Travellers and people who like a traditional bedside clock want a small alarm that needs no battery or mains lead. The product is a key-wound mechanical carriage alarm clock: an upright decorative case with a handle on top, a dial in front and the controls behind. It is wound every evening. It must still be running the next evening, with some hours in hand if the owner is late, and must wake a sleeper in the same room.

The owner sets the hands and the alarm time, silences the alarm and corrects a clock that gains or loses, all without tools. Sleepy hands sometimes force a key after the spring is fully wound. A repairer must be able to reach the movement with a screwdriver and without harming the case. The clock lives in dry, dusty bedrooms and need not resist water.

We expect to sell 20,000 a year. The maker is a clock factory with machining, gear cutting, press work, heat treatment, joining and finishing. It has regular suppliers of castings, forgings, mouldings, extrusions, glass, wood, springs and fasteners.

| Need | Target or limit |
|---|---|
| Width, height | at most 85 mm, 110 mm |
| Depth | at most 45 mm |
| Mass | at most 350 g |
| Visible dial | at least 42 mm across |
| Running time per winding | at least 30 hours |
| Ringing time per winding | at least 15 seconds |
| Rate correction by the owner | at least 10 minutes a day in all |
| Torque on a winding key | at most 0.1 N m |
| Key forced at the end of winding | 0.2 N m without damage |
| Force to silence the alarm | at most 5 N |

**Design reasoning**

**What the night asks of the clock**

Thirty hours of running and 15 seconds of ringing must come from springs that fingers can wind at 0.1 N m. The 45 mm depth has to hold the dial, movement, bell and controls. The hardest load is a key forced to 0.2 N m; I size for 0.25 N m.

**Two springs inside a 54 mm circle**

1. **Separate springs for time and alarm.** A barrel turns once in 72/14 = 5.14 hours, so 30 hours take 5.8 of its nine turns. One shared spring would leave 3.2 turns, about 325 blows or, at 50 a second, 6.5 seconds of ringing. Two equal barrels, 21.8 mm over the teeth, fit side by side within the cover's 54 mm inside diameter, with 0.45 mm between them.

2. **Mainspring 0.2 x 4 x 630 mm.** Fully wound, it is ten turns past its free state: 205,000 x 0.00267 x 62.8/630 = 55 N mm. After 30 hours it still gives 23 N mm. Nine turns hold 46 hours.

3. **Keys that screw on.** Each folding wire bow sits in a hub on an M2.5 thread that winding tightens. The arbor's weakest section is the 1.9 mm clip groove. At 0.25 N m it sees 186 N/mm² in shear and, from about 500 N of thread tension, 176 N/mm² in pull. Together that is about 370 N/mm² equivalent, too near the yield of plain carbon steel, so the arbor is 42CrMo4, which yields at about 900 once quenched and tempered.

**The cover is the bell**

4. **One shell does both jobs.** A separate bell with the same 9 mm rim would take the depth from 39 to 48 mm. Instead the hammer strikes the inside of the 55 mm brass back cover. Three posts hold the cover 6.2 mm from its centre, so the rim is free to ring. It clears the back plate by 1 mm and the case panel by 1.25 mm.

5. **A ten-tooth alarm wheel rocks the hammer.** A winding gives 9 x 72/7 x 10 = 925 blows. A stop button with 2 mm of travel pushes a cone against the hammer's arm; a wire spring clicks into either of two necks on its stem.

**Keeping and correcting time**

6. **Train.** Three steps of 60:7 turn the escape wheel 630 times an hour. With 15 teeth that makes 18,892 beats an hour.

7. **Pin-pallet lever escapement.** Jewelled pallets need ground slots and stones set one by one. Two bought 0.46 mm steel pins, pressed into shaved holes, do the work here. The escape teeth are undercut 18° to draw the lever on to its banking.

8. **Balance on rounded cone points.** They turn in two hardened cups. One cup is a screw, which sets the end play after the plates are closed.

9. **Regulator lever in a curved slot.** Over 46° its pins travel 3.7 mm along about 120 mm of hairspring. Half of that 3.1% is 22 minutes a day. The spring's play between the pins takes some off, so I count on about 19. The lever's tab stands 1 mm proud of the cover for a fingertip.

**Three hands on one centre**

10. **A central alarm pointer.** A subsidiary alarm dial would be hard to read within a 47 mm opening. The alarm pipe therefore runs round the hour pipe.

11. **Release by a falling dog.** A spring leaf presses the hour wheel forward, and a dog bent up from that wheel rides on the trip wheel. At the set time it drops 0.7 mm into a window. The leaf follows, and its bent tip frees the hammer. The window is 28° long and the hour wheel turns 30° an hour, so the dog's ramp lifts it out within the hour.

12. **Slipping clutches.** Spring friction carries the hands and holds the alarm setting, yet gives way under the knobs. Arrows on the cover show the one permitted direction.

**A case that opens from the front**

13. **Die-cast zinc frame and plinth.** A soldered sheet case would need separate sills, lugs and screw bosses. The casting includes them. Openings behind the side panels save about 10 g each, and the plinth is cored.

14. **The front panel unscrews with bezel and window.** The movement then comes out forwards after four M2 screws.

**How the pieces are made**

- **Zinc die casting:** frame and plinth, with draft, the plinth cored from below; copper and brass plated, then lacquered.
- **Stamping, brass C260:** plates, panels, dial, hands and escapement lever. Bearing holes are sized after piercing.
- **Drawing, C260:** cover and bezel, with outside radii of two thicknesses.
- **Blanking and hobbing, C260:** gear wheels.
- **Turning:** barrels, knobs and key hubs in free-cutting C360. Turned brass pieces with a staked end are C260, which spreads without cracking.
- **Turning and hobbing, C45, hardened:** train pinions. The centre pinion is 304 stainless because its rim is staked.
- **Stamping, C45:** ratchets, clicks and hammer; ratchets and clicks are hardened.
- **Cold heading and grinding, C45:** centre arbor and setting shaft, with a shoulder for each pressed piece.
- **Bending, spring steel:** key bows, click springs, button spring and release leaf.
- **Moulding, acrylic:** the window, with its gate on a flat clear of the bezel.
- **Bought:** mainsprings, hairspring, ground pins, taper pins, screws, nuts, clips, rivets and washers.

**Order of assembly**

1. Load and close the barrels; press or stake wheels, pins and arbors together.
2. Fit posts, clicks, regulator and hairspring stud to the back plate.
3. Put the centre arbor through the front plate and press on the cannon pinion; add leaf, studs and pillars.
4. Stand barrels, escapement, trains and hammer in the front plate; close with the back plate.
5. Set the balance's end play; add the ratchets; pin the hairspring.
6. Add hand gearing, dial and hands, then cover and knobs.
7. Fit top panel, handle and plinth to the frame. Screw in the movement from the front.
8. Fit side panels, front panel and back panel, then the keys. Regulate.

**Check against the brief**

| Target | Verdict |
|---|---|
| Width, height | Met: 76.6 mm over the feet, 97.9 mm over the handle |
| Depth | Met: 39.3 mm folded, about 42 mm with a key out |
| Mass | To be tested; estimate 295 g |
| Visible dial | Met: 47 mm |
| Running 30 hours | Turns suffice; balance swing at 23 N mm to be tested |
| Ringing 15 seconds | Missed: 925 blows at an estimated 65 a second last about 14 seconds. A heavier hammer head must slow it to 50 a second, which gives 925/50 = 18.5 seconds; its mass and the room for it have to be worked out, and the rate measured |
| Rate correction | About 19 minutes a day by calculation; to be tested. A tab that ended within the slot could need a tool, so it stands 1 mm proud of the cover's face; the knobs reach further back anyway. Moving it with a fingertip is also to be tested |
| Setting hands and alarm | No tools: the clutches are sized to slip at 2 N mm, or 2/2.25 = 0.9 N at a knob's rim; to be tested |
| Winding torque | Met: 0.055 N m at full wind |
| Forced key | Arbor holds by calculation, 370 against about 900 N/mm²; bow tips, spring hooks and train to be tested |
| Silencing force | To be tested on the downward stop; estimate 3 N for the present button |
| Waking a sleeper | To be tested |
| Volume | Tooling suits 20,000 a year |
| Repair access | Met: keys unscrew, knobs pull off, then screws only |
| Dust | Not shown: there are no gaskets, and the cover leaves 1.25 mm open all round, besides its slot and holes. A dust test must show whether the gap needs a screen |

Weak spots, of which I accept only the last, as it lies beyond the 30 hours:

- Pressing the button tips a free-standing clock: 3 N at 70 mm height is 210 N mm, against about 47 N mm from its weight. The user must hold the case. Sleepy hands won't, so the stop must stay behind but be pressed downward. For that press the rear feet reach back level with the knobs' ends: on feet 7 mm shorter, 47/7 = 6.7 N there would tip the clock backward. The stop's link to the hammer has to be worked out.
- A knob turned against its arrow while the dog is down drags the other hand along, which can shift the alarm. The knobs need one-way clutches, unless the buyer, still to be asked, settles for the arrows.
- At the regulator's fast end, hairspring coils may brush on a very wide swing. Their clearance at full wind has to be worked out.
- The window may sit slightly loose, since the bezel's tabs are turned over by hand. A press tool must do it.
- Freshly oiled, the clock may tick on feebly after 36 hours and keep poor time.

I have not yet built the downward stop, the heavier hammer head or the one-way clutches into the model that follows. The first two hold up its release, and so do the clutches unless the buyer settles for the arrows.

design.py (build123d, millimetres) builds the pieces and their assembly, and ends with product, the parts list, where each made piece names the folder of its shop programs. Part 1 of 2:

FILE: design.py
from math import acos, atan2, cos, degrees, pi, radians, sin, tan

from build123d import *


def polar(r, angle):
    return Vector(r * cos(radians(angle)), r * sin(radians(angle)))


def bearing(a, b):
    return degrees(atan2((b - a).Y, (b - a).X))


# Case
BODY_W, BODY_D, BODY_TOP, UPRIGHT = 67.5, 24, 84, 2.1
TOP_W, TOP_T, REBATE, SHEET = 72, 2.2, 1.2, 0.5
PLINTH_W, PLINTH_D, PLINTH_H = 72, 28, 10
LEDGE, LEDGE_Z, FOOT_H, FOOT_W, FOOT_D, FOOT_OUT, HEEL_H = 1.7, 5.5, 3.9, 15.4, 9, 2.3, 2.2
PLINTH_STEPS = [(0, 2.6, FOOT_OUT, 0), (2.6, 3, FOOT_OUT, 45), (3, LEDGE_Z, LEDGE, 2), (LEDGE_Z, 7.7, 0.9, 10),
                (LEDGE_Z, PLINTH_H, 0.1, 1.5)]  # from, to, stand-out, taper
BEADS_X, BEADS_Y, BEAD_OUT = 38, 16, 0.6
PLINTH_T, SILL, SOLE_W, LUG_T, LUG_X, LUG_Y = 1.4, 0.8, 6.5, 4, 27.5, 22  # case fixings
LUGS = [Vector(x, y) for x in (-LUG_X, LUG_X) for y in (-LUG_Y, LUG_Y)]
OPENING_W, OPENING_H = BODY_W - 2 * UPRIGHT, BODY_TOP - TOP_T - PLINTH_H
STUD_HOLE = 3.2  # for the handle's M3 stud
HANDLE_T, HANDLE_GAP, SOCKET_H, SOCKET_W, SOCKET_X = 1.5, 4.4, 3, 1.6, 2.35
AXIS_Z, COVER_D, COVER_Z, BEVEL, PANEL_HOLE = 48.3, 55, 14, (1.8, 1.2), 57.5
PANEL_Y, PANEL_Z = BODY_D / 2 - REBATE, PLINTH_H + OPENING_H / 2 - AXIS_Z
CORNERS = [Vector(x, PANEL_Z + y) for x in (-29.3, 29.3) for y in (-33.5, 33.5)]  # screws of the front panel
COVER_H, BEZEL_D, BEZEL_H, SIGHT_D, TAB_W, TAB_L = 9, 57.4, 2.2, 47, 3, 2
WINDOW_D, WINDOW_H, WINDOW_T, APERTURE = BEZEL_D - 2 * SHEET - 0.2, BEZEL_H - SHEET, 1.2, 49.5
GATE_X = WINDOW_D / 2 - 0.8  # a flat on the window's rim keeps the gate's stub off the bezel
ARROW_R, ARROW_ARC, ARROW_DEPTH = 5, 36, 0.15
BOW_D, BOW_Z, BOW_TILT, BOW_TIP = 1.3, 17, 16.5, 1.3  # each tip is sprung 1 mm into the hub
BOW_BENDS = [1.3, (7, 45), (3.6, 160), (8.25, -50), (3.6, 160), (7, 45), 1.3]
HUB_D, BOW_HOLE, KEY_TURNS = 4.6, 1.4, (210, 240)
KNOB_D, KNOB_Z, KNOB_NECK, KNOB_L, NECK_D, FLUTES, FLUTE_ROOT = 4.5, 13, 5, 10, 3, 20, 2
SLOT_R, SLOT_FROM, SLOT_ARC, SLOT_W, INDEX_TURN = 7.3, -43, 42, 2.2, -8

# Movement: x and y as seen from behind, z from the inside of the front plate toward the cover
PLATE_D, PLATE_T, GAP, SHAKE, WHEEL_T = 52, 1, 10, 0.1, 0.6
BACK = GAP + PLATE_T
PIVOT, ARBOR, SHAFT, SHAFT_HOLE, SEAT, BEARING = 0.65, 1.2, 1.5, 1.6, 2, 2.5  # hole sizes
PIVOT_D, PIVOT_END, SINK_D = 0.62, 0.75, 1.3  # a pivot ends in the oil sink
TIGHT, SNUG, PLAY = 0.024, 0.016, 0.04  # interference of turned and of ground seats, and running play
CLOSE = 0.03  # play of the four seats that lie between trip wheel and setting pinion
PIN, PIN_D, ALARM_PIN, ALARM_PIN_D = 0.45, 0.46, 0.8, 0.82  # shaved holes, and the ground pins that are driven into them
HOOK, OVER = 1, 0.01  # the hole for a spring pin; how much larger such a pin, or a taper pin, sits
KNOB_BORE, HAND_BORES, SPRUNG, SLIT = 1.35, (1.2, 2.1, 3.2), 0.04, 0.4  # slit bores spring open on their seats
LIP = 0.15  # height of a staked rim
MODULE, SHIFT, BACKLASH = 0.3, 0.6, 0.03  # pinions are shifted out, wheels in
BARREL_N, CENTRE_N, WHEEL_N, PINION_N, ESCAPE_N = 72, 14, 60, 7, 15  # 5.1 hours a turn, 18,892 beats an hour
CANNON_N, MINUTE_N, MINUTE_PINION_N, HOUR_N, TRIP_N, SETTING_N = 15, 45, 12, 48, 70, 17  # 12 to 1
SHIFTS = {CANNON_N: 0.3, MINUTE_N: -0.3, SETTING_N: 0, TRIP_N: 0}  # full-depth teeth, which bridge the play of their pipes
MINUTE_BORE, TRIP_BORE = 3, 4
RATCHET_N, STAR_N, RATCHET_T, RATCHET_SEAT, FLATS = 16, 10, 0.8, 3.5, 2.6
KEY_THREAD, KEY_RELIEF, KEY_END, KEY_TAPPED = 2.5, 0.8, 15.5, 16.2  # M2.5, tightened by winding
CLIP_GROOVE, CLIP_T = 1.9, 0.5  # DIN 6799, in the thread's relief
BARREL_Z, BARREL_H, BARREL_BORE, BARREL_D, LID_D, LID_T, CORE_D, JOURNAL = 0.9, 5.3, 18.5, 20.2, 19, 0.5, 5, 4
MAIN_T, MAIN_W, MAIN_Z = 0.2, 4, BARREL_Z + BARREL_H / 2  # 55 N mm wound, 23 after 30 hours, 16 after 36
MAIN_EYES = [(1.1, 90), (2.2, 88)]  # diameter and bearing of each eye
GUARD_Z, ESCAPE_Z, LEVER_Z, ROLLER_Z, FOURTH_Z, BALANCE_Z = 1.2, 1.5, 2.1, 3, 3.9, 5  # levels
CENTRE_Z, HAMMER_Z, HAIR_Z, THIRD_Z, ARM_Z = 6.6, 7.2, 8.2, 8.5, 1.1  # levels
FRICTION_D, FRICTION_WIRE, FRICTION_L, CENTRE_BORE = 3.4, 0.4, 3, 3.5  # either knob slips at 2 N mm
FLANGE_TOP, COLLAR_Z, COLLAR_L = 1.1, CENTRE_Z + WHEEL_T + LIP, 0.8  # the clutch lies between flange and collar
STOP_TRAVEL, BUTTON_GRIP, KNOB_GRIP, KEY_Z = 2, 2.5, 2, BACK + RATCHET_T + SHAKE
PALLET_R, PALLET_SPAN, LEVER_OFF, BANK, LEVER_T = 4.74, 84, 5.8, 6.6, 0.4  # the pins lock on the wheel's tangents
IMPULSE_R, FORK_SLOT, HORN_ANGLE, SAFETY_R, CRESCENT_D, CRESCENT_X = 1.4, 0.55, 40, 1.2, 1.19, 1.35
HAIR_R, HAIR_T, HAIR_W, WEDGE, WEDGE_OFF = 4.6, 0.03, 0.4, 0.6, 0.22  # the strip lies off the middle of a taper pin's hole
CUP, CUP_R, POINT_R, CUP_SCREW = 0.48, 0.08, 0.04, (9.5, 13.2)  # a cup's depth and radius, the staff's tip, the screw's ends
BUSH_HOLE, BUSH_NECK, BUSH_H, WAVE_H = 4, 4.8, 1.2, 0.4
STAR_OFF, HAMMER_SWING, HAMMER_BACK, HEAD_D = 5, 6, 8, 5.2  # the star is the alarm wheel: 925 blows a winding
HOUR_Z, HOUR_T, DOG_R, DOG_W, DOG_L, DOG_RISE, TRIP_Z, DROP = -3.8, 0.4, 5, 1.2, 2.05, 30, -5.2, 0.7
LEAF_TURN, LEAF_T, LEAF_BEND, LEAF_ROOT, LEAF_RISE, LEAF_RIVETS = 82, 0.3, 1.2, -15, 1.9, (-20, -23)
DIAL_Z, DIAL_D, TICK_R, TICK_W, TICK_LS, HAND_T, MINUTES = -6.3, 56, 22.5, 0.5, (3.5, 1.5), 0.6, 610
CLICK_WIRE, CLICK_BENDS = 0.3, [4, (0.7, 180), 4, (2, -10), 9]  # 0.2 N on the click
BUTTON_WIRE, BUTTON_BENDS = 0.5, [8.8, (1.3, -28), (1.3, 118), (1.3, 118), (1.3, -28), 8.8]  # the stem clicks over at 3 N


def meshed(place, teeth, angle):
    return place + polar(MODULE * teeth / 2, angle)


CENTRE, ALARM, BUTTON, BALANCE = Vector(0, 0), Vector(15.5, 2), Vector(0, 22), Vector(-19.5, -2.8)
TIME, SETTER = meshed(CENTRE, BARREL_N + CENTRE_N, 265), meshed(CENTRE, TRIP_N + SETTING_N, 159)
POSTS = [polar(6.2, a) for a in (30, 150, 270)]
THIRD = meshed(CENTRE, WHEEL_N + PINION_N, 74.5)
FOURTH = meshed(THIRD, WHEEL_N + PINION_N, 155)
ESCAPE = meshed(FOURTH, WHEEL_N + PINION_N, 194)
LEVER_TURN = bearing(ESCAPE, BALANCE)
LEVER = ESCAPE + polar(LEVER_OFF, LEVER_TURN)
STAR = meshed(ALARM, BARREL_N + PINION_N, 90)
HAMMER = STAR + polar(STAR_OFF, 135)
MINUTE = meshed(CENTRE, CANNON_N + MINUTE_N, LEAF_TURN - 90)
PILLARS, FEET = [polar(23, a) for a in (72, 165, 232, 308)], [polar(25.4, a) for a in (39, 141, 219, 321)]
PALLETS = [polar(PALLET_R, s * PALLET_SPAN / 2) - (LEVER_OFF, 0) for s in (1, -1)]
FORK = (BALANCE - LEVER).length - IMPULSE_R
GUARD, GUARD_WIRE, GUARD_BEND, GUARD_REACH = Vector(FORK - 1, 0), 0.5, 0.75, 1.47
GUARD_BENDS = [LEVER_Z + LEVER_T - GUARD_Z - GUARD_BEND, (GUARD_BEND, 90), GUARD_REACH - GUARD_BEND]
CURBS = [polar(HAIR_R + s * (PIN / 2 + 0.055), s * 6) for s in (1, -1)]
STUD_TURN, STUD_OUT, COLLET_D, COLLET_H, COLLET_PIN = 85, 4.2, 3.6, 1.2, 1.2  # the stud stands clear of the breathing coils
STUD = Pos(BALANCE) * Rot(Z=STUD_TURN) * Pos(HAIR_R + WEDGE_OFF, STUD_OUT)
ARROWS = [Pos(CENTRE) * Rot(Z=-30), Pos(SETTER) * Rot(Z=140)]  # both knobs are turned anticlockwise only
ALARM_PALLETS = [polar(STAR_OFF * cos(pi / 4), a) for a in (0, -90)]
HEAD = (polar(COVER_D / 2 - SHEET - HEAD_D / 2, 106) - HAMMER).rotate(Axis.Z, HAMMER_SWING)
FINGER = HAMMER.dot(polar(1, LEAF_TURN)) + 0.95
HOUR_TURN, TRIP_TURN = bearing(CENTRE, MINUTE), bearing(CENTRE, SETTER) - 29 * 360 / TRIP_N
BARRELS = [Pos(p) * Rot(Z=bearing(p, q)) for p, q in ((TIME, CENTRE), (ALARM, STAR))]
CATCHES = [b * Rot(Z=-n * 360 / RATCHET_N) for b, n in zip(BARRELS, (4, 11))]  # the tooth that each click holds
CLICKS = [c * Pos(4.1, 5.5) for c in CATCHES]
CLICK_SPRINGS = [c * Pos(4.94, 5) * Rot(Z=90) for c in CLICKS]
CLICK_RIVETS = [s * Pos(x, 0.7) for s in CLICK_SPRINGS for x in (1, 4)]
BUTTON_SPRING, BUTTON_RIVET = (Pos(BUTTON) * Rot(Z=195) * Pos(p) for p in ((-1.5, -1), (8.5, 0)))
MOVEMENT = Pos(0, 0, AXIS_Z) * Rot(X=90)
UP, FLIP = (Align.CENTER, Align.CENTER, Align.MIN), Rot(X=180)


def turned(z, *steps, bore=0):
    """A round body from z upward; a step is (diameter, end), or (diameter, end diameter, end) for a cone."""
    points = [(bore / 2, z)]
    for *d, end in steps:
        points += [(d[0] / 2, z), (d[-1] / 2, end)]
        z = end
    with BuildPart() as p:
        with BuildSketch(Plane.XZ):
            Polygon(*dict.fromkeys(points + [(bore / 2, z)]), align=None)
        revolve()
    return p.part


def lead(d, end, way=1):
    """The step of turned() that leads a pressed piece onto a seat: at its start, or with way -1 at its end."""
    return (*(d - 0.1, d)[::way], end)


def point(d, height, radius):
    """A cone that stands on its tip, which is rounded."""
    with BuildPart() as p:
        with BuildSketch(Plane.XZ) as s:
            Polygon((-d / 2, height), (0, 0), (d / 2, height), align=None)
            fillet(s.vertices().sort_by(Axis.Y)[0], radius)
            split(bisect_by=Plane.YZ)
        revolve()
    return p.part


def lip(d, bore, staked):
    """Diameter and height of a spigot's end, before or after it is spread."""
    return (d + 0.5, LIP) if staked else (d, LIP * ((d + 0.5) ** 2 - bore ** 2) / (d ** 2 - bore ** 2))


def stud(hole, wall, staked, *steps, bore=0):
    """A round body from z = 0 upward, on a spigot that is staked behind a wall."""
    d, h = lip(hole + TIGHT, bore, staked)
    return turned(-wall - h, (d, -wall), (hole + TIGHT, 0), *steps, bore=bore)


def blanked(outline, thickness, *holes):
    """A flat piece; each entry of holes is (diameter, place, place, ...)."""
    with BuildPart() as p:
        extrude(outline, thickness, dir=(0, 0, 1))
        for d, *places in holes:
            with Locations(*places):
                Hole(d / 2)
    return p.part


def shift_of(teeth):
    return SHIFTS.get(teeth, SHIFT if teeth < 20 else -SHIFT)


def tip_of(teeth):
    """Pinions are topped, so that their leaves keep a land."""
    return MODULE * (teeth / 2 + min(1 + shift_of(teeth), 1.35 if teeth < CENTRE_N else 1.5))


def gear(teeth):
    """Involute outline with a tooth on +x."""
    shift, angle = shift_of(teeth), radians(20)
    base, root, tip = MODULE * teeth / 2 * cos(angle), MODULE * (teeth / 2 + shift - 1.25), tip_of(teeth)
    half = (pi / 2 + 2 * shift * tan(angle) - BACKLASH / MODULE) / teeth + tan(angle) - angle
    low = max(base, root)
    flank = [polar(r, degrees(half - tan(acos(base / r)) + acos(base / r))) for r in (low, (low + tip) / 2, tip)]
    with BuildLine() as tooth:
        RadiusArc(flank[2], (tip, 0), tip)
        ThreePointArc(*flank)
        Polyline(flank[0], *[flank[0] * root / low] * (root < low), polar(root, 180 / teeth))
        mirror(about=Plane.XZ)
    with BuildSketch() as s:
        make_face([e.rotate(Axis.Z, k * 360 / teeth) for k in range(teeth) for e in tooth.edges()])
    return s.sketch


def saw_wheel(teeth, *corners):
    """Outline from one tooth's corners, each (radius, angle)."""
    with BuildSketch() as s:
        Polygon(*[polar(r, a + k * 360 / teeth) for k in range(teeth) for r, a in corners], align=None)
    return s.sketch


def crossed(outline, hub, rim, arms, width=1.6):
    with BuildSketch() as windows:
        Circle(rim)
        Circle(hub, mode=Mode.SUBTRACT)
        with PolarLocations(rim / 2, arms):
            Rectangle(rim, width, mode=Mode.SUBTRACT)
        fillet(windows.vertices(), 0.5)
    return outline - windows.sketch


def bars(width, *points):
    """Round-ended bars from point to point."""
    with BuildSketch() as s:
        for a, b in zip(points, points[1:]):
            with Locations((a + b) / 2):
                SlotCenterToCenter((b - a).length, width, rotation=bearing(a, b))
    return s.sketch


def pinion(body, teeth, start, end, bore=0):
    with BuildPart() as p:
        with BuildSketch(Plane.XY.offset(start)):
            add(gear(teeth))
        extrude(amount=end - start)
        add(body)
        if bore:
            Hole(bore / 2)
    return p.part


def half_turns(inner, outer, count):
    return [(inner + (outer - inner) * (k + 0.5) / count, 180) for k in range(count)]


def trace(place, way, moves):
    """A move is a straight's length or a tangent bend's (radius, angle)."""
    with BuildLine() as path:
        for move in moves:
            run = JernArc(place, way, *move) if isinstance(move, tuple) else Line(place, place + way * move)
            place, way = run @ 1, run % 1
    return path.wire()


def coiled(start, moves, thickness, width):
    """Strip that leaves (start, 0) along +y."""
    with BuildPart() as p:
        with BuildSketch(Plane.XZ), Locations((start, 0)):
            Rectangle(thickness, width)
        sweep(path=trace(Vector(start, 0), Vector(0, 1), moves))
    return p.part


def bent_wire(d, moves):
    """Wire that leaves the origin along +x."""
    with BuildPart() as p:
        with BuildSketch(Plane.YZ):
            Circle(d / 2)
        sweep(path=trace(Vector(), Vector(1, 0), moves))
    return p.part


def folded(path, thickness, radius, plan):
    """Strip bent along the path of its middle (x, z) and trimmed to its plan."""
    with BuildPart() as p:
        with BuildLine(Plane.XZ):
            FilletPolyline(*path, radius=radius + thickness / 2)
        with BuildSketch(Plane.YZ.offset(path[0][0])), Locations((0, path[0][1])):
            Rectangle(10, thickness)
        sweep()
        extrude(plan, 10, both=True, mode=Mode.INTERSECT)
    return p.part


def drawn_cup(d, height):
    """Bevelled shell, its face on z = 0 and its rim below."""
    with BuildPart() as p:
        add(turned(-height, (d, -BEVEL[1]), (d, d - 2 * BEVEL[0], 0)))
        fillet(p.edges().filter_by(GeomType.CIRCLE).sort_by(Axis.Z)[1:], 2 * SHEET)  # drawing radii
        offset(amount=-SHEET, openings=p.faces().sort_by(Axis.Z)[0])
    return p.part


def arches():
    """The room between the four feet."""
    with BuildPart() as p:
        for plane, span in ((Plane.XZ, PLINTH_W - 2 * FOOT_W), (Plane.YZ, PLINTH_D - 2 * FOOT_D)):
            with BuildSketch(plane):
                Trapezoid(span + 2 * FOOT_OUT, FOOT_H, 87, align=UP[1:])
            extrude(amount=PLINTH_W, both=True)
    return p.part


def make_plinth():
    row_w, row_d = PLINTH_W + 2 * BEAD_OUT, PLINTH_D + 2 * BEAD_OUT
    beads = [*GridLocations(row_w / (BEADS_X - 1), row_d, BEADS_X, 2), *GridLocations(row_w, row_d / (BEADS_Y - 1), 2, BEADS_Y - 2)]
    with BuildPart() as bead:
        Cone(0.8, 0.62, 2.5, align=UP)
        fillet(bead.edges().sort_by(Axis.Z)[-1], 0.55)
    with BuildPart() as p:
        for z, top, out, taper in PLINTH_STEPS:
            with BuildSketch(Plane.XY.offset(z)):
                Rectangle(PLINTH_W + 2 * out, PLINTH_D + 2 * out)
            extrude(amount=top - z, taper=taper)
        with BuildSketch(), Locations((0, -(KNOB_Z + KNOB_L) / 2)):  # heels carry the rear feet back to the knobs' ends
            Rectangle(PLINTH_W, KNOB_Z + KNOB_L)
        extrude(amount=HEEL_H, taper=2)
        add(arches(), mode=Mode.SUBTRACT)
        with BuildSketch(Plane.XZ), Locations((0, -0.9)), GridLocations(PLINTH_W + 2 * FOOT_OUT + 0.4, 0, 2, 1):
            Circle(2.4)
        extrude(amount=PLINTH_D, both=True, mode=Mode.SUBTRACT)
        with BuildSketch():  # cored underside
            RectangleRounded(PLINTH_W - 2, PLINTH_D - 2, 1.5)
        core = extrude(amount=PLINTH_H - PLINTH_T, taper=2, mode=Mode.PRIVATE)
        add(core.solid().fillet(0.6, core.edges().group_by(Axis.Z)[-1]), mode=Mode.SUBTRACT)
        with GridLocations(2 * LUG_X, 0, 2, 1):
            Hole(1.2)
        with Locations((0, 0, LEDGE_Z)), Locations(*beads):
            add(bead.part)
    return p.part


def side_window():  # behind each side panel
    with BuildPart() as p:
        with BuildSketch(Plane.YZ.offset(BODY_W / 2)), Locations((0, AXIS_Z)):
            RectangleRounded(15, 36, 2)
        extrude(amount=-3.3, taper=3)
    return p.part


def panel_screw_holes():  # M1.6
    return [at(p, -PANEL_Y) * turned(0, (1.6, 4.5), (1.25, 5.5), (1.25, 0, 5.9)) for p in CORNERS]


def make_frame():
    window = side_window()
    with BuildPart() as p:
        with Locations((0, 0, PLINTH_H)):
            Box(BODY_W, BODY_D, OPENING_H, align=UP)
        with Locations((0, 0, BODY_TOP - TOP_T)):
            Box(TOP_W, BODY_D, TOP_T, align=UP)
        with BuildSketch(Plane.XZ.offset(BODY_D / 2)) as s:  # sills for the panels and two soles
            with Locations((0, PLINTH_H + LUG_T)):
                Rectangle(OPENING_W - 2 * SILL, OPENING_H - LUG_T - SILL, align=UP[1:])
                Rectangle(OPENING_W - 2 * SILL - 2 * SOLE_W, 3 * LUG_T)
            fillet(s.vertices(), 0.6)
        half = extrude(amount=-BODY_D / 2, taper=1, mode=Mode.SUBTRACT)
        mirror(half, Plane.XZ, mode=Mode.SUBTRACT)
        with Locations((0, 0, PLINTH_H)), GridLocations(0, BODY_D, 1, 2):
            Box(OPENING_W, 2 * REBATE, OPENING_H, align=UP, mode=Mode.SUBTRACT)
        with PolarLocations(0, 2):
            add(window, mode=Mode.SUBTRACT)
        with BuildSketch(Plane(MOVEMENT)), GridLocations(2 * LUG_X + 2, 2 * LUG_Y, 2, 2):
            RectangleRounded(7, 5, 1)
        extrude(amount=LUG_T, taper=2)
        with BuildSketch(Plane(MOVEMENT)), Locations(*[c + (c.X / abs(c.X), 1) for c in CORNERS if c.Y > 0]):
            RectangleRounded(6, 6, 1.5)
        extrude(amount=-PANEL_Y, taper=1)
        add(panel_screw_holes(), mode=Mode.SUBTRACT)
        with Locations(MOVEMENT), Locations(*LUGS):
            Hole(1, LUG_T)
        with Locations((0, 0, PLINTH_H)), GridLocations(2 * LUG_X, 0, 2, 1):
            Hole(1, LUG_T + 1)
        Hole(STUD_HOLE / 2)
    return p.part


def make_top_panel():
    with BuildSketch() as s:
        RectangleRounded(68.4, 21, 0.5)
    return blanked(s.sketch, SHEET, (STUD_HOLE, CENTRE))


def make_side_panel():
    with BuildSketch() as s:
        RectangleRounded(OPENING_H - 2.6, 22, 0.5)
    return blanked(s.sketch, SHEET)


def panel_outline():
    with BuildSketch() as s, Locations((0, PANEL_Z)):
        RectangleRounded(OPENING_W - 0.2, OPENING_H - 0.2, 0.3)
    return s.sketch


def make_face_panel():
    return blanked(panel_outline(), SHEET, (PANEL_HOLE, CENTRE))


def make_front_panel():  # it unscrews with bezel and window, and lets the movement out
    with BuildSketch() as s:
        add(panel_outline())
        with PolarLocations(BEZEL_D / 2 - 0.35, 4):
            RectangleRounded(0.8, TAB_W + 0.4, 0.2, mode=Mode.SUBTRACT)
    return blanked(s.sketch, SHEET, (APERTURE, CENTRE), (1.8, *CORNERS))


def make_handle():
    end = HANDLE_GAP / 2
    scroll = [(0, 13.4), (3, 13.2), (6, 12.6), (10.2, 12.7), (12.4, 8.7), (14.1, 8.1), (14.6, 6.4), (12.6, 5.8), (10.8, 4.6),
              (8.4, 2.9), (5.8, 1.7), (4.7, 1), (4, 0)]
    eye = [(end, SOCKET_H), (6, 4.2), (8.8, 6.8), (9.3, 8), (9.1, 9.4), (7.3, 9.6), (6, 10.7), (3, 10.4), (0, 10.3)]
    with BuildSketch() as s:
        with BuildLine():
            for points in (scroll, eye):
                for k in range(0, len(points) - 2, 2):
                    ThreePointArc(*points[k:k + 3])
            Polyline(scroll[-1], (end, 0), eye[0])
            mirror(about=Plane.YZ)
        make_face()
    return blanked(s.sketch, HANDLE_T)

def make_handle_boss():
    with BuildPart() as p:
        add(turned(-6.8, (2.4, 3, -6.5), (3, 0), (7.4, 0.6), (7.4, 5.6, 1.2), (5.6, 5.3), (5.6, 5.2, 5.5)))  # M3 stud
        with BuildSketch(), PolarLocations(SOCKET_X + 1, 2):
            SlotCenterToCenter(2, SOCKET_W)
        extrude(amount=SOCKET_H, mode=Mode.SUBTRACT)
    return p.part


def arrows():
    with BuildSketch() as arrow:
        add(arc_slot(ARROW_R, -ARROW_ARC / 2, ARROW_ARC, 0.35, CENTRE))
        with Locations(Rot(Z=ARROW_ARC / 2) * Pos(ARROW_R, 0.3)):
            Triangle(a=1.1, b=1.4, c=1.4)
    return [extrude(a * arrow.sketch, -ARROW_DEPTH) for a in ARROWS]

def make_cover():
    with BuildPart() as p:
        add(drawn_cup(COVER_D, COVER_H))
        for d, *places in ((5.8, BUTTON), (5.2, TIME, ALARM), (4, CENTRE, SETTER), (1.8, *POSTS)):
            with Locations(*places):
                Hole(d / 2)
        extrude(arc_slot(SLOT_R, SLOT_FROM, SLOT_ARC, SLOT_W), 1, both=True, mode=Mode.SUBTRACT)
        add(arrows(), mode=Mode.SUBTRACT)
    return p.part


def arc_slot(radius, start, arc, width, centre=BALANCE):
    with BuildSketch() as s:
        with BuildLine(mode=Mode.PRIVATE):
            path = CenterArc(centre, radius, start, arc)
        SlotArc(path, width)
    return s.sketch


def make_bezel(staked=True):  # its rim stands on the panel, and four tabs are turned over behind it
    behind = BEZEL_H + SHEET
    with BuildPart() as p:
        add(drawn_cup(BEZEL_D, behind if staked else behind + TAB_L - 0.1))
        if staked:
            add(turned(-behind - SHEET, (BEZEL_D, -behind), bore=BEZEL_D - 2 * TAB_L))
            fillet(p.edges().group_by(Axis.Z)[0].sort_by(SortBy.LENGTH)[-1], 0.9 * SHEET)
        with Locations((0, 0, -BEZEL_H - TAB_L - 0.5)), GridLocations(BEZEL_D + TAB_W, BEZEL_D + TAB_W, 2, 2):
            Box(BEZEL_D, BEZEL_D, 2 * TAB_L + 1, mode=Mode.SUBTRACT)
        Hole(SIGHT_D / 2)
    return p.part


def make_window():  # its rim fills the bezel, which holds it down on the panel
    with BuildPart() as p:
        add(turned(0, (WINDOW_D - 3, WINDOW_D - 0.05, 1), (WINDOW_D - 0.05, WINDOW_D, WINDOW_H)))
        add(turned(WINDOW_T, (APERTURE, APERTURE + 0.5, WINDOW_H)), mode=Mode.SUBTRACT)
        split(bisect_by=Plane.YZ.offset(GATE_X), keep=Keep.BOTTOM)
    return p.part


def make_key_hub():
    with BuildPart() as p:
        add(turned(KEY_Z + CLIP_T, (HUB_D, 18.3), (HUB_D, HUB_D - 0.4, 18.5)))
        add(turned(KEY_Z, (KEY_THREAD, KEY_TAPPED), (2.05, 16.9), (2.05, 0, 17.5)), mode=Mode.SUBTRACT)  # M2.5
        with Locations(*[Pos(Z=BOW_Z) * Rot(Y=a) for a in (90, -90)]):
            add(turned(BOW_TIP, (BOW_HOLE, HUB_D)), mode=Mode.SUBTRACT)  # blind: the bow's tips press on their floors
    return p.part


def make_key_bow():
    return bent_wire(BOW_D, BOW_BENDS)


def knurl():
    return saw_wheel(FLUTES, (KNOB_D / 2 - 0.01, -2), (KNOB_D / 2 - 0.01, 2), (FLUTE_ROOT, 180 / FLUTES))


def make_knob():
    """Pushed on to its shaft's shoulder; the slit neck lets go at 14 N, which frees the cover."""
    with BuildPart() as p:
        add(turned(0, (NECK_D, KNOB_NECK), (3.9, KNOB_D, KNOB_NECK + 0.3), (KNOB_D, KNOB_L - 0.2), (KNOB_D, 4.1, KNOB_L), bore=KNOB_BORE))
        Box(KNOB_D, SLIT, KNOB_NECK, align=UP, mode=Mode.SUBTRACT)
        extrude(knurl(), KNOB_L, mode=Mode.INTERSECT)
    return p.part


def make_stop_button():
    with BuildPart() as p:
        add(turned(0, (4.8, 5.8), (4.8, 4.4, 6)))
        add(turned(0, (SEAT, BUTTON_GRIP), (1.8, 3.3), (1.8, 0, 3.85)), mode=Mode.SUBTRACT)
    return p.part


# The movement's frame
def plate(outline, outside, *holes):
    """outside: the place of the face that has the oil sinks."""
    pivots = THIRD, FOURTH, ESCAPE, LEVER, STAR, HAMMER
    with BuildPart() as p:
        add(blanked(outline, PLATE_T, (3, *PILLARS), *holes))
        with Locations(*[Pos(c) * outside for c in pivots]):
            CounterSinkHole(PIVOT / 2, SINK_D / 2, counter_sink_angle=90)
    return p.part


def make_front_plate():
    with BuildSketch() as slit:  # frees a tongue, which is bent to set the depth of the pallets
        for width, mode in ((3.7, Mode.ADD), (2, Mode.SUBTRACT)):
            Circle(width / 2, mode=mode)
            Rectangle(3, width, align=(Align.MIN, Align.CENTER), mode=mode)
    with BuildSketch() as s:
        Circle(PLATE_D / 2)
        for lug in LUGS[:2]:
            add(bars(5.4, lug, -lug))
        fillet([v for v in s.vertices() if Vector(v).length < PLATE_D / 2 + 1], 3)
        with Locations(Rot(Z=LEAF_TURN) * Pos(FINGER, 0)):
            RectangleRounded(1.6, 3, 0.5, mode=Mode.SUBTRACT)
        with Locations(Pos(LEVER) * Rot(Z=LEVER_TURN + 90)):
            add(slit.sketch, mode=Mode.SUBTRACT)
    return plate(s.sketch, FLIP, (SEAT, TIME, ALARM, BALANCE, BUTTON), (BEARING, CENTRE, SETTER, *FEET), (2.2, *LUGS),
                 (ARBOR, MINUTE), (2.1, BUTTON_RIVET), (1.1, *[polar(x, LEAF_TURN) for x in LEAF_RIVETS]))


def make_back_plate():
    with BuildSketch() as s:
        Circle(PLATE_D / 2)
        add(arc_slot(HAIR_R, SLOT_FROM - 6, SLOT_ARC + 12, 1.4), mode=Mode.SUBTRACT)
    return plate(s.sketch, Pos(Z=PLATE_T), (RATCHET_SEAT, TIME, ALARM), (2.5, *POSTS), (BUSH_HOLE, BALANCE), (SEAT + 0.15, BUTTON),
                 (SHAFT_HOLE, CENTRE, SETTER), (1.1, *CLICK_RIVETS), (SHAFT, *CLICKS, STUD))


def make_pillar(staked=True):
    with BuildPart() as p:
        add(stud(3, PLATE_T, staked, (4, GAP), (3 - PLAY, BACK - 0.1)))
        add(turned(4.7, (0, 1.6, 5.2), (1.6, 6.2), (2, BACK)), mode=Mode.SUBTRACT)  # M2
    return p.part


def make_cover_post(staked=True):
    return stud(2.5, PLATE_T, staked, (3.2, COVER_Z - SHEET - BACK), bore=1.6)  # M1.6


def make_dial_foot(staked=True):
    return stud(2.5, PLATE_T, staked, (3.2, -DIAL_Z - PLATE_T), bore=1.6)  # M1.6


# Winding, the same for time and alarm
def make_barrel():
    with BuildPart() as p:
        add(pinion(turned(0, (BARREL_D, BARREL_H)), BARREL_N, BARREL_H - 1.4, BARREL_H, JOURNAL))
        add(turned(0, (LID_D, LID_T), (BARREL_BORE, BARREL_H - LID_T)), mode=Mode.SUBTRACT)
        with Locations(Pos(0, BARREL_D / 2, MAIN_Z - BARREL_Z) * Rot(X=90)):
            Hole(SHAFT / 2, 2)
    return p.part


def make_barrel_hook(staked=True):
    """Its head keeps the spring's eye on when the wound spring pulls inward."""
    return stud(SHAFT, (BARREL_D - BARREL_BORE) / 2 + MAIN_T + SHAKE, staked, (2.1, 0.3))


def make_barrel_lid():
    return turned(0, (LID_D + 0.07, LID_T - 0.1), lead(LID_D + 0.07, LID_T, -1), bore=JOURNAL)


def make_winding_arbor():
    side = MAIN_W / 2 + SHAKE
    with BuildPart() as p:
        add(turned(-PLATE_T, (2 - PLAY, SHAKE), (JOURNAL - PLAY, MAIN_Z - side), (CORE_D, MAIN_Z + side), (JOURNAL - PLAY, GAP - SHAKE),
                   (RATCHET_SEAT - PLAY, KEY_Z), (CLIP_GROOVE, KEY_Z + KEY_RELIEF), (KEY_THREAD, KEY_END - 0.25), (KEY_THREAD, 2, KEY_END)))
        with Locations((0, 0, BACK)), GridLocations(0, FLATS + 1, 1, 2):
            Box(RATCHET_SEAT, 1, 1, align=UP, mode=Mode.SUBTRACT)
        with Locations(Pos(Z=MAIN_Z) * Rot(X=90)):
            Hole(HOOK / 2)
    return p.part


MAIN_IN, MAIN_OUT = (CORE_D + MAIN_T) / 2, (BARREL_BORE - MAIN_T) / 2
MAIN_BENDS = [(MAIN_IN, 180), *half_turns(MAIN_IN, 3.35, 1), *half_turns(3.35, 8.3, 31), *half_turns(8.3, MAIN_OUT, 1), (MAIN_OUT, 110)]


def make_mainspring():
    """Tempered and pre-set, with soft ends: free at 11.5 coils, 12.5 on the barrel's wall, 21.5 wound; it sits half wound."""
    with BuildPart() as p:
        add(coiled(MAIN_IN, MAIN_BENDS, MAIN_T, MAIN_W))
        for radius, (d, angle) in zip((MAIN_IN, MAIN_OUT), MAIN_EYES):
            with Locations(Rot(Z=angle) * Pos(X=radius) * Rot(Y=90)):
                Hole(d / 2, MAIN_T)
    return p.part


def make_ratchet():
    with BuildSketch() as hole:
        Circle((RATCHET_SEAT + SHAKE) / 2)
        Rectangle(4, FLATS + SHAKE, mode=Mode.INTERSECT)
    return blanked(saw_wheel(RATCHET_N, (4.4, -2), (4.4, 0), (3.7, 0)) - hole.sketch, RATCHET_T)


def make_click():
    with BuildSketch() as s:
        Polygon((-0.35, -5.42), (1, -5.42), (1.8, -4.7), (1.8, 0), (0, 0), (0.3, -3.8), align=None)
        Circle(1.9)
    return blanked(s.sketch, WHEEL_T, (2.2, CENTRE))


def make_click_stud(staked=True):
    return stud(SHAFT, PLATE_T, staked, (2.08, WHEEL_T + 0.06), (3, 1.5))


def make_click_spring():
    return bent_wire(CLICK_WIRE, CLICK_BENDS)


# Going train
KNOB_END = [(SHAFT_HOLE - PLAY, KNOB_Z), (KNOB_BORE + SPRUNG, KNOB_Z + KNOB_GRIP - 0.2), lead(KNOB_BORE + SPRUNG, KNOB_Z + KNOB_GRIP, -1)]


def make_centre_arbor():
    """Spring tempered; its flange takes a blow on the knob, and each piece on it sits against a shoulder."""
    seat, journal, end = SEAT + SNUG, BEARING - CLOSE, COLLAR_Z + COLLAR_L
    return turned(-11.2, (HAND_BORES[0] + SPRUNG, -10.4), (SHAFT - CLOSE, -2.5), lead(seat, -2.35), (seat, -PLATE_T - SHAKE), (journal, SHAKE),
                  (FRICTION_D, FLANGE_TOP), (journal, COLLAR_Z), (seat, end), lead(seat, end + 0.1, -1), *KNOB_END)


def make_collar():
    return turned(0, (CENTRE_BORE, COLLAR_L), bore=SEAT)


def make_friction_spring():
    return turned(0, (FRICTION_D, FRICTION_L), bore=FRICTION_D - 2 * FRICTION_WIRE)


def make_centre_pinion(staked=True):
    d, h = lip(CENTRE_BORE + TIGHT, BEARING, staked)
    top = CENTRE_Z + WHEEL_T
    return pinion(turned(FLANGE_TOP + FRICTION_L, (CENTRE_BORE + TIGHT, top), (d, top + h)), CENTRE_N, 4.7, CENTRE_Z, BEARING)


def train_wheel(bore):
    return blanked(crossed(gear(WHEEL_N), 2.8, 7.4, 4), WHEEL_T, (bore, CENTRE))


def make_centre_wheel():
    return train_wheel(CENTRE_BORE)


def make_train_wheel():
    return train_wheel(ARBOR)


def pivoted(*middle):
    return turned(-PIVOT_END, (PIVOT_D, SHAKE), *middle, (ARBOR + SNUG, GAP - SHAKE), (PIVOT_D, GAP + PIVOT_END))


def make_arbor():
    return pivoted((ARBOR + SNUG, LEVER_Z + LEVER_T), (2.4, HAMMER_Z))


def make_train_pinion():
    return pinion(pivoted(), PINION_N, 4.9, THIRD_Z)


def make_fourth_pinion():
    return pinion(pivoted(), PINION_N, FOURTH_Z + WHEEL_T, 9.4)


# Pin-pallet escapement
def make_escape_wheel():
    """The locking faces are undercut 18 degrees: 15 of draw on either pin, and 0.12 of lock at the drop."""
    teeth = saw_wheel(ESCAPE_N, (4.06, -11), (4.06, -4.5), (4.06, 1.9), (4.47, 0), (4.9, 5.2), (4.06, 6.5))  # rim, root, corner, heel, back
    return blanked(crossed(teeth, 1.4, 3.55, 4, 0.6), HOUR_T, (ARBOR, CENTRE))


def make_lever():
    """The tail poises the fork. Off its banking the guard stops it after 0.7 degrees, the horns after 0.8; the lock lasts 2.8."""
    tail, corner = Vector(-3.3, 0), Vector(FORK + 0.22, FORK_SLOT / 2)
    tip = corner + polar(0.55, HORN_ANGLE)
    with BuildSketch() as s:
        Polygon(PALLETS[0], tail, PALLETS[1], CENTRE, align=None)
        offset(amount=0.6)
        Circle(1.2)
        Polygon((0, 0), (corner.X, 0), corner, tip, tip + polar(0.45, HORN_ANGLE + 90), GUARD + (-0.3, 0.6), GUARD + (-1, 0.4), (0, 0.4), align=None)
        mirror(about=Plane.XZ)
        with Locations((FORK + 0.7, 0)):
            SlotOverall(2.1, FORK_SLOT, mode=Mode.SUBTRACT)
    return blanked(s.sketch, LEVER_T, (ARBOR, CENTRE), (PIN, *PALLETS), (GUARD_WIRE + 0.05, GUARD))


def make_guard_pin():
    """Soldered in a jig, so that it points at the staff's safety roller under the fork."""
    with BuildPart() as p:
        add(bent_wire(GUARD_WIRE, GUARD_BENDS))
        chamfer(p.edges().filter_by(GeomType.CIRCLE).sort_by(Axis.Y)[-1], 0.15)
    return p.part


def make_roller():
    """Off centre, to poise the collet's slit."""
    with BuildSketch() as s, Locations((0.1, 0)):
        Circle(IMPULSE_R + 0.6)
    return blanked(s.sketch, LEVER_T, (SHAFT, CENTRE), (PIN, (IMPULSE_R, 0)))


def make_balance_wheel():
    """With all on its staff 5.65 g mm2, which the hairspring swings at the train's rate."""
    with BuildSketch() as s:
        Circle(6.4)
    return blanked(crossed(s.sketch, 1.8, 5.83, 3, 1.05), WHEEL_T, (ARBOR, CENTRE))


STAFF_ENDS, STAFF_CONE, STAFF_NECK = (0.12, 9.98), 0.83, 1
STAFF = [(2 * SAFETY_R, ESCAPE_Z), (STAFF_NECK, ROLLER_Z - 0.2), (2, ROLLER_Z), (SHAFT + SNUG, BALANCE_Z), (ARBOR + SNUG, STAFF_ENDS[1] - 1)]


def make_balance_staff():
    """Its tips are burnished round; the crescent in its safety roller lets the guard pin pass."""
    front, rear = STAFF_ENDS
    with BuildPart() as p:
        add(turned(front + STAFF_CONE, *STAFF))
        with Locations((CRESCENT_X, 0, ESCAPE_Z)):
            Hole(CRESCENT_D / 2, 1)
        add(Pos(Z=front) * point(STAFF_NECK, STAFF_CONE, POINT_R))
        add(Pos(Z=rear) * FLIP * point(ARBOR + SNUG, 1, POINT_R))
    return p.part


def make_balance_cup():
    with BuildPart() as p:
        add(turned(-PLATE_T, (SEAT + TIGHT, 0), (2.8, STAFF_ENDS[0] + CUP)))
        add(Pos(Z=STAFF_ENDS[0]) * point(2 * CUP, CUP, CUP_R), mode=Mode.SUBTRACT)
    return p.part


def make_cup_screw():
    """Sets the balance's end play, and is locked by a nut."""
    tip, top = CUP_SCREW
    with BuildPart() as p:
        add(turned(tip, (2, top)))  # M2
        add(Pos(Z=tip + CUP) * FLIP * point(2 * CUP, CUP, CUP_R), mode=Mode.SUBTRACT)
        with Locations((0, 0, top)):
            Box(3, 0.4, 1, mode=Mode.SUBTRACT)
    return p.part


HAIR_IN, HAIR_GRIP, HAIR_BODY, HAIR_END = COLLET_PIN + WEDGE_OFF, 0.8, 3.8, 185
COLLET_TURN = STUD_TURN - HAIR_END


def make_hairspring():
    """Pinned in the stud at the length that suits its own balance; the regulator then spans 19 minutes a day."""
    first = HAIR_IN + HAIR_GRIP
    coils = [(first, 90), *half_turns(first, HAIR_BODY, 10), *half_turns(HAIR_BODY, HAIR_R, 1), (HAIR_R, HAIR_END)]
    return Pos(Y=-HAIR_GRIP) * coiled(HAIR_IN, [2 * HAIR_GRIP, (HAIR_IN, 90), *coils, STUD_OUT + 1.5], HAIR_T, HAIR_W)


def make_hairspring_collet():
    """A blade in its slit turns it on the staff, to put the clock in beat."""
    with BuildPart() as p:
        add(turned(-COLLET_H / 2, (COLLET_D, COLLET_H / 2), bore=ARBOR))
        Box(COLLET_D, SLIT, COLLET_H, align=(Align.MAX, Align.CENTER, Align.CENTER), mode=Mode.SUBTRACT)
        with Locations(Pos(X=COLLET_PIN) * Rot(X=90)):
            Hole(WEDGE / 2)
    return p.part


def make_hairspring_stud(staked=True):
    with BuildPart() as p:
        add(stud(SHAFT, PLATE_T, staked, (2.2, GAP - HAIR_Z + 0.7)))
        with Locations(Pos(Z=GAP - HAIR_Z) * Rot(X=90)):
            Hole(WEDGE / 2)
    return p.part


INDEX_PATH = [(-3.4, SHEET / 2), (SLOT_R, SHEET / 2), (SLOT_R, COVER_Z - BACK + 1)]  # 1 proud of the cover, for a fingertip


def regulator_plan(end):
    with BuildSketch() as s:
        Circle(-INDEX_PATH[0][0])
        add(bars(2.4, CENTRE, Vector(HAIR_R, 0)))
        Rectangle(end, 1.6, align=(Align.MIN, Align.CENTER))
        Circle((BUSH_NECK + SHAKE) / 2, mode=Mode.SUBTRACT)
        with Locations(*CURBS):
            Circle(PIN / 2, mode=Mode.SUBTRACT)
    return s.sketch


def make_regulator():
    return folded(INDEX_PATH, SHEET, SHEET, regulator_plan(SLOT_R + 1))


def make_regulator_bush(staked=True):
    """The regulator turns on it without disturbing the cup screw in its M2 thread."""
    return stud(BUSH_HOLE, PLATE_T, staked, (BUSH_NECK, SHEET + WAVE_H), (6.4, BUSH_H), bore=2)


# Alarm
def make_alarm_wheel():
    """Slim teeth leave the pallets their drop; the roots end the hammer's swing back."""
    return blanked(saw_wheel(STAR_N, (2.65, -8), (3.42, -0.75), (3.42, 0.75), (2.65, 9.5)), WHEEL_T, (ARBOR, CENTRE))

def make_hammer():
    """The arm is bent to set the head's distance from the cover."""
    with BuildSketch() as s:
        add(bars(1.8, ALARM_PALLETS[0], CENTRE, ALARM_PALLETS[1]))
        add(bars(1.4, CENTRE, polar(15.5, 172.5), HEAD))
        Circle(1.6)
        fillet([v for v in s.vertices() if v.X < -1 and Vector(v).length < 2], 1)
        with Locations(HEAD):
            Circle(HEAD_D / 2 - 0.2)
    return blanked(s.sketch, WHEEL_T, (ARBOR, CENTRE), (SHAFT, HEAD), (ALARM_PIN, *ALARM_PALLETS))


def make_hammer_head(staked=True):
    """It runs 0.3 from the back plate, which takes a knock before the arm can reach the third wheel."""
    return stud(SHAFT, WHEEL_T, staked, (HEAD_D, GAP - 0.3 - HAMMER_Z - WHEEL_T))


def make_arresting_arm():
    with BuildSketch() as s:
        add(bars(1.2, CENTRE, Vector(10, 0)))
        Circle(1.5)
    return blanked(s.sketch, WHEEL_T, (ARBOR, CENTRE))

def make_stop_stem():
    """The spring clicks over the ridge between its two necks; pushed in, the cone wedges the hammer's arm aside."""
    ridge, neck, end = SEAT - SHAKE, BUTTON_WIRE / 2, BACK + STOP_TRAVEL + BUTTON_GRIP
    return turned(-PLATE_T, (SHAFT, ridge, -0.7), (ridge, neck - 0.45), (ridge, SHAFT, neck - 0.1), (SHAFT, neck + 0.1), (SHAFT, ridge, neck + 0.45),
                  (ridge, neck + STOP_TRAVEL - 0.45), (ridge, SHAFT, neck + STOP_TRAVEL - 0.1), (SHAFT, HAMMER_Z + 0.3), (SHAFT, 4, GAP - 0.5), (4, GAP),
                  (SEAT + TIGHT, end - 0.15), lead(SEAT + TIGHT, end, -1))


def make_button_spring():
    return bent_wire(BUTTON_WIRE, BUTTON_BENDS)


LEAF_PATH = [(-25, LEAF_T / 2), (LEAF_ROOT - LEAF_RISE, LEAF_T / 2), (LEAF_ROOT, LEAF_RISE + LEAF_T / 2),
             (FINGER, LEAF_RISE + LEAF_T / 2), (FINGER, -PLATE_T - ARM_Z - WHEEL_T)]


def leaf_plan(end, slack=0):
    """slack: what the joggle takes up, by which the foot lies further out in the flat."""
    rivets = [Vector(x - slack, 0) for x in LEAF_RIVETS]
    with BuildSketch() as s:
        add(bars(4, *rivets))
        add(bars(1.6, rivets[0], CENTRE))  # a short waist at the root does the bending: 1.1 N on the hour pipe
        add(bars(5.6, Vector(-8.5, 0), Vector(FINGER - 4.5, 0)))  # stiff, so that the finger clears the arresting arm by 0.5 at least
        Rectangle(end, 2, align=(Align.MIN, Align.CENTER))
        Circle(1.1, mode=Mode.SUBTRACT)
        with Locations(*rivets):
            Circle(0.55, mode=Mode.SUBTRACT)
    return s.sketch


def make_release_leaf():
    return folded(LEAF_PATH, LEAF_T, LEAF_BEND, leaf_plan(FINGER + 1))


# Under the dial, with z toward the window
def make_cannon_pinion():
    return pinion(turned(0, (3, 1.4)), CANNON_N, 0, 1.4, SEAT)


def make_minute_stud(staked=True):
    return stud(ARBOR, PLATE_T, staked, (SHAFT_HOLE - PLAY, -TRIP_Z - PLATE_T - 2 * SHAKE))


def make_minute_wheel():
    return blanked(gear(MINUTE_N), WHEEL_T, (MINUTE_BORE, CENTRE))


def make_minute_pinion():
    return pinion(turned(0, (MINUTE_BORE + TIGHT, 1)), MINUTE_PINION_N, 1, -TRIP_Z - PLATE_T - 2 * SHAKE, SHAFT_HOLE)


def make_hour_wheel():
    with BuildPart() as p:
        add(blanked(gear(HOUR_N), HOUR_T, (3, CENTRE)))
        with Locations((DOG_R, -DOG_L, HOUR_T / 2)):
            Box(DOG_W, DOG_L, HOUR_T, align=(Align.CENTER, Align.MIN, Align.CENTER), mode=Mode.SUBTRACT)
            Box(DOG_W, DOG_L, HOUR_T, (DOG_RISE, 0, 0), (Align.CENTER, Align.MIN, Align.CENTER))
    return p.part


def make_hour_pipe(staked=True):
    journal = BEARING - CLOSE
    d, h = lip(3 + TIGHT, journal, staked)
    return turned(-0.6, (3.8, 0), (3 + TIGHT, HOUR_T), (d, HOUR_T + h), (journal, 4.6), (HAND_BORES[1] + SPRUNG, 5.4), bore=SHAFT)


def make_trip_wheel():
    with BuildSketch() as window:
        Circle(DOG_R + 1.3)
        Circle(DOG_R - 1, mode=Mode.SUBTRACT)
        Polygon(CENTRE, polar(9, 0), polar(9, 28), align=None, mode=Mode.INTERSECT)
        fillet(window.vertices(), 0.3)
    return blanked(gear(TRIP_N) - window.sketch, WHEEL_T, (TRIP_BORE, CENTRE))


def make_alarm_pipe(staked=True):
    """Its flange bears on the dial outside the dog's track, so that the dog can't tilt it."""
    return stud(TRIP_BORE, WHEEL_T, staked, (5.4, 0.2), (2 * DOG_R + 1.5, TRIP_Z - WHEEL_T - DIAL_Z), (3.9, 1.2), (HAND_BORES[2] + SPRUNG, 2), bore=BEARING)


def make_setting_shaft():
    seat = SEAT + SNUG
    return turned(DIAL_Z + 0.3, lead(seat, DIAL_Z + 0.5), (seat, -PLATE_T), (BEARING - CLOSE, FRICTION_L), (FRICTION_D - 0.2, FRICTION_L + 0.6), *KNOB_END)


def make_setting_pinion():
    return pinion(turned(0, (3.6, 4)), SETTING_N, 3.5, 5, SEAT)


TICKS = [(TICK_LS[k % 5 > 0], 6 * k) for k in range(60)]  # length, angle


def make_dial():
    with BuildPart() as p:
        Cylinder(DIAL_D / 2, SHEET, align=UP)
        Hole(2.05)
        with Locations(*FEET):
            Hole(0.9)
        with BuildSketch(Plane.XY.offset(SHEET)):
            for length, angle in TICKS:
                with Locations(polar(TICK_R - length / 2, angle)):
                    Rectangle(length, TICK_W, angle)
        extrude(amount=-0.2, mode=Mode.SUBTRACT)
    return p.part


def hand(length, width, bore, thickness=0.8):
    """Its slit boss is pushed on to a shoulder with about 5 N, and can be slipped round."""
    tip, wall = thickness / 2, 0.85 * thickness
    with BuildSketch() as s:
        Polygon((0, -0.5), (0.6 * length, -width / 2), (length, -tip), (length, tip), (0.6 * length, width / 2), (0, 0.5), align=None)
        Circle(bore / 2 + wall)
        Rectangle(2 * bore, wall, align=(Align.MAX, Align.CENTER), mode=Mode.SUBTRACT)
    return blanked(s.sketch, thickness, (bore, CENTRE))


def make_minute_hand():
    return hand(21, 2, HAND_BORES[0], HAND_T)


def make_hour_hand():
    return hand(15, 2.6, HAND_BORES[1])


def make_alarm_hand():
    return hand(18, 0.9, HAND_BORES[2])


def screw(d, length, head_d, head_h):
    with BuildPart() as p:
        add(turned(-length, (d, 0), (head_d, head_h)))
        fillet(p.edges().sort_by(Axis.Z)[-1], 0.8 * head_h)
        with Locations((0, 0, head_h)):
            Box(0.2 * d, head_d, head_h, mode=Mode.SUBTRACT)
    return p.part


def nut(d, flats, height):
    with BuildSketch() as s:
        RegularPolygon(flats / 2, 6, major_radius=False)
    return blanked(s.sketch, height, (d, CENTRE))


def rivet(d, grip):
    return turned(-grip - 0.6 * d, (0.8 * d, 1.75 * d, -grip), (d, 0), (1.75 * d, 0.8 * d, 0.6 * d))


def dowel(d, length):
    return turned(0, (d, length))


def spring_pin(hole, length):  # as it sits, closed by its hole
    return turned(0, (hole + OVER, length), bore=0.6 * hole)


def taper_pin():
    with BuildPart() as p:
        with BuildSketch(Plane.XZ):
            Circle((WEDGE + OVER) / 2)
            split(bisect_by=Plane.YZ.offset(WEDGE_OFF - HAIR_T / 2), keep=Keep.BOTTOM)
        extrude(amount=1.1, both=True)
    return p.part


def e_clip():
    with BuildSketch() as s:
        Circle(2.25)
        Polygon((0, -0.8), (2.5, -1), (2.5, 1), (0, 0.8), align=None, mode=Mode.SUBTRACT)
    return blanked(s.sketch, CLIP_T, (CLIP_GROOVE, CENTRE))


def at(place, z=0, turn=0):
    return MOVEMENT * Location(place) * Pos(Z=z) * Rot(Z=turn)


def tooth_to(place, mate, z):
    return at(place, z, bearing(place, mate))


def gap_to(place, mate, teeth, z=0):
    return at(place, z, bearing(place, mate) + 180 / teeth)


if __name__ == "__main__":
    side_panel, hub, bow, knob = make_side_panel(), make_key_hub(), make_key_bow(), make_knob()
    pillar, cover_post, dial_foot, friction = make_pillar(), make_cover_post(), make_dial_foot(), make_friction_spring()
    barrel, lid, winding_arbor, mainspring = make_barrel(), make_barrel_lid(), make_winding_arbor(), make_mainspring()
    ratchet, click, click_stud, click_spring = make_ratchet(), make_click(), make_click_stud(), make_click_spring()
    wheel, train_pinion, arbor, pin = make_train_wheel(), make_train_pinion(), make_arbor(), dowel(PIN_D, 2)
    small_screw, plate_screw, case_screw = screw(1.6, 3, 3, 1.1), screw(2, 4, 4, 1.6), screw(2, 5, 4, 1.6)
    keys = [at(p, 0, a) for p, a in zip((TIME, ALARM), KEY_TURNS)]
    lever, index = at(LEVER, LEVER_Z, LEVER_TURN), at(BALANCE, BACK, INDEX_TURN)
    roller, leaf = at(BALANCE, ROLLER_Z, LEVER_TURN + 180), at(CENTRE, -PLATE_T, LEAF_TURN) * FLIP
    collet, bezel_z, hour_turn = at(BALANCE, HAIR_Z, COLLET_TURN), -PANEL_Y - SHEET - BEZEL_H, 90 + MINUTES / 2
    ceiling = Pos(Z=BODY_TOP - TOP_T - SILL - BODY_D / 2 * tan(radians(1))) * FLIP
    assembly = Compound(children=[
        Pos() * make_plinth(),  # Plinth-1
        Pos() * make_frame(),  # Frame-1
        Pos(Z=BODY_TOP) * make_top_panel(),  # Top panel-1
        *[Rot(Z=a) * Pos(BODY_W / 2, 0, PLINTH_H + OPENING_H / 2) * Rot(Y=90) * side_panel for a in (0, 180)],  # Side panel
        at(CENTRE, PANEL_Y) * make_face_panel(),  # Face panel-1
        at(CENTRE, -PANEL_Y - SHEET) * make_front_panel(),  # Front panel-1
        Pos(0, HANDLE_T / 2, BODY_TOP + SHEET) * Rot(X=90) * make_handle(),  # Handle-1
        Pos(Z=BODY_TOP + SHEET) * make_handle_boss(),  # Handle boss-1
        ceiling * turned(0, (7, 0.5), bore=STUD_HOLE),  # Spring washer-1
        ceiling * Pos(Z=0.5) * nut(3, 5.5, 2.4),  # Nut-1
        at(CENTRE, COVER_Z) * make_cover(),  # Cover-1
        at(CENTRE, bezel_z) * FLIP * make_bezel(),  # Bezel-1
        at(CENTRE, bezel_z + SHEET) * make_window(),  # Window-1
        *[k * hub for k in keys],  # Key hub
        *[k * Pos(Z=BOW_Z) * Rot(X=-BOW_TILT) * Pos(X=BOW_TIP) * bow for k in keys],  # Key bow
        *[at(p, KNOB_Z) * knob for p in (CENTRE, SETTER)],  # Knob
        at(BUTTON, BACK + STOP_TRAVEL) * make_stop_button(),  # Stop button-1
        at(CENTRE, -PLATE_T) * make_front_plate(),  # Front plate-1
        at(CENTRE, GAP) * make_back_plate(),  # Back plate-1
        *[at(p) * pillar for p in PILLARS],  # Pillar
        *[at(p, BACK) * cover_post for p in POSTS],  # Cover post
        *[at(p, -PLATE_T) * FLIP * dial_foot for p in FEET],  # Dial foot
        *[at(b, BARREL_Z) * barrel for b in BARRELS],  # Barrel
        *[at(b, BARREL_Z) * lid for b in BARRELS],  # Barrel lid
        *[at(b) * winding_arbor for b in BARRELS],  # Winding arbor
        *[at(b, MAIN_Z) * mainspring for b in BARRELS],  # Mainspring
        *[at(b, MAIN_Z) * Pos(Y=CORE_D / 2 + 0.4) * Rot(X=90) * spring_pin(HOOK, 4) for b in BARRELS],  # Arbor hook
        *[at(b, MAIN_Z) * Pos(Y=BARREL_BORE / 2 - MAIN_T - SHAKE) * Rot(X=90) * make_barrel_hook() for b in BARRELS],  # Barrel hook
        *[at(b, BACK) * ratchet for b in BARRELS],  # Ratchet
        *[at(b, KEY_Z) * e_clip() for b in BARRELS],  # Ratchet clip
        *[at(c, BACK) * click for c in CLICKS],  # Click
        *[at(c, BACK) * click_stud for c in CLICKS],  # Click stud
        *[at(s, BACK + CLICK_WIRE / 2) * click_spring for s in CLICK_SPRINGS],  # Click spring
        at(CENTRE) * make_centre_arbor(),  # Centre arbor-1
        at(CENTRE, COLLAR_Z) * make_collar(),  # Collar-1
        *[at(p, z) * friction for p, z in ((CENTRE, FLANGE_TOP), (SETTER, 0))],  # Friction spring
        gap_to(CENTRE, TIME, CENTRE_N) * make_centre_pinion(),  # Centre pinion-1
        tooth_to(CENTRE, THIRD, CENTRE_Z) * make_centre_wheel(),  # Centre wheel-1
        gap_to(THIRD, CENTRE, PINION_N) * train_pinion,  # Train pinion-1
        tooth_to(THIRD, FOURTH, THIRD_Z) * wheel,  # Train wheel-1
        gap_to(FOURTH, THIRD, PINION_N) * make_fourth_pinion(),  # Fourth pinion-1
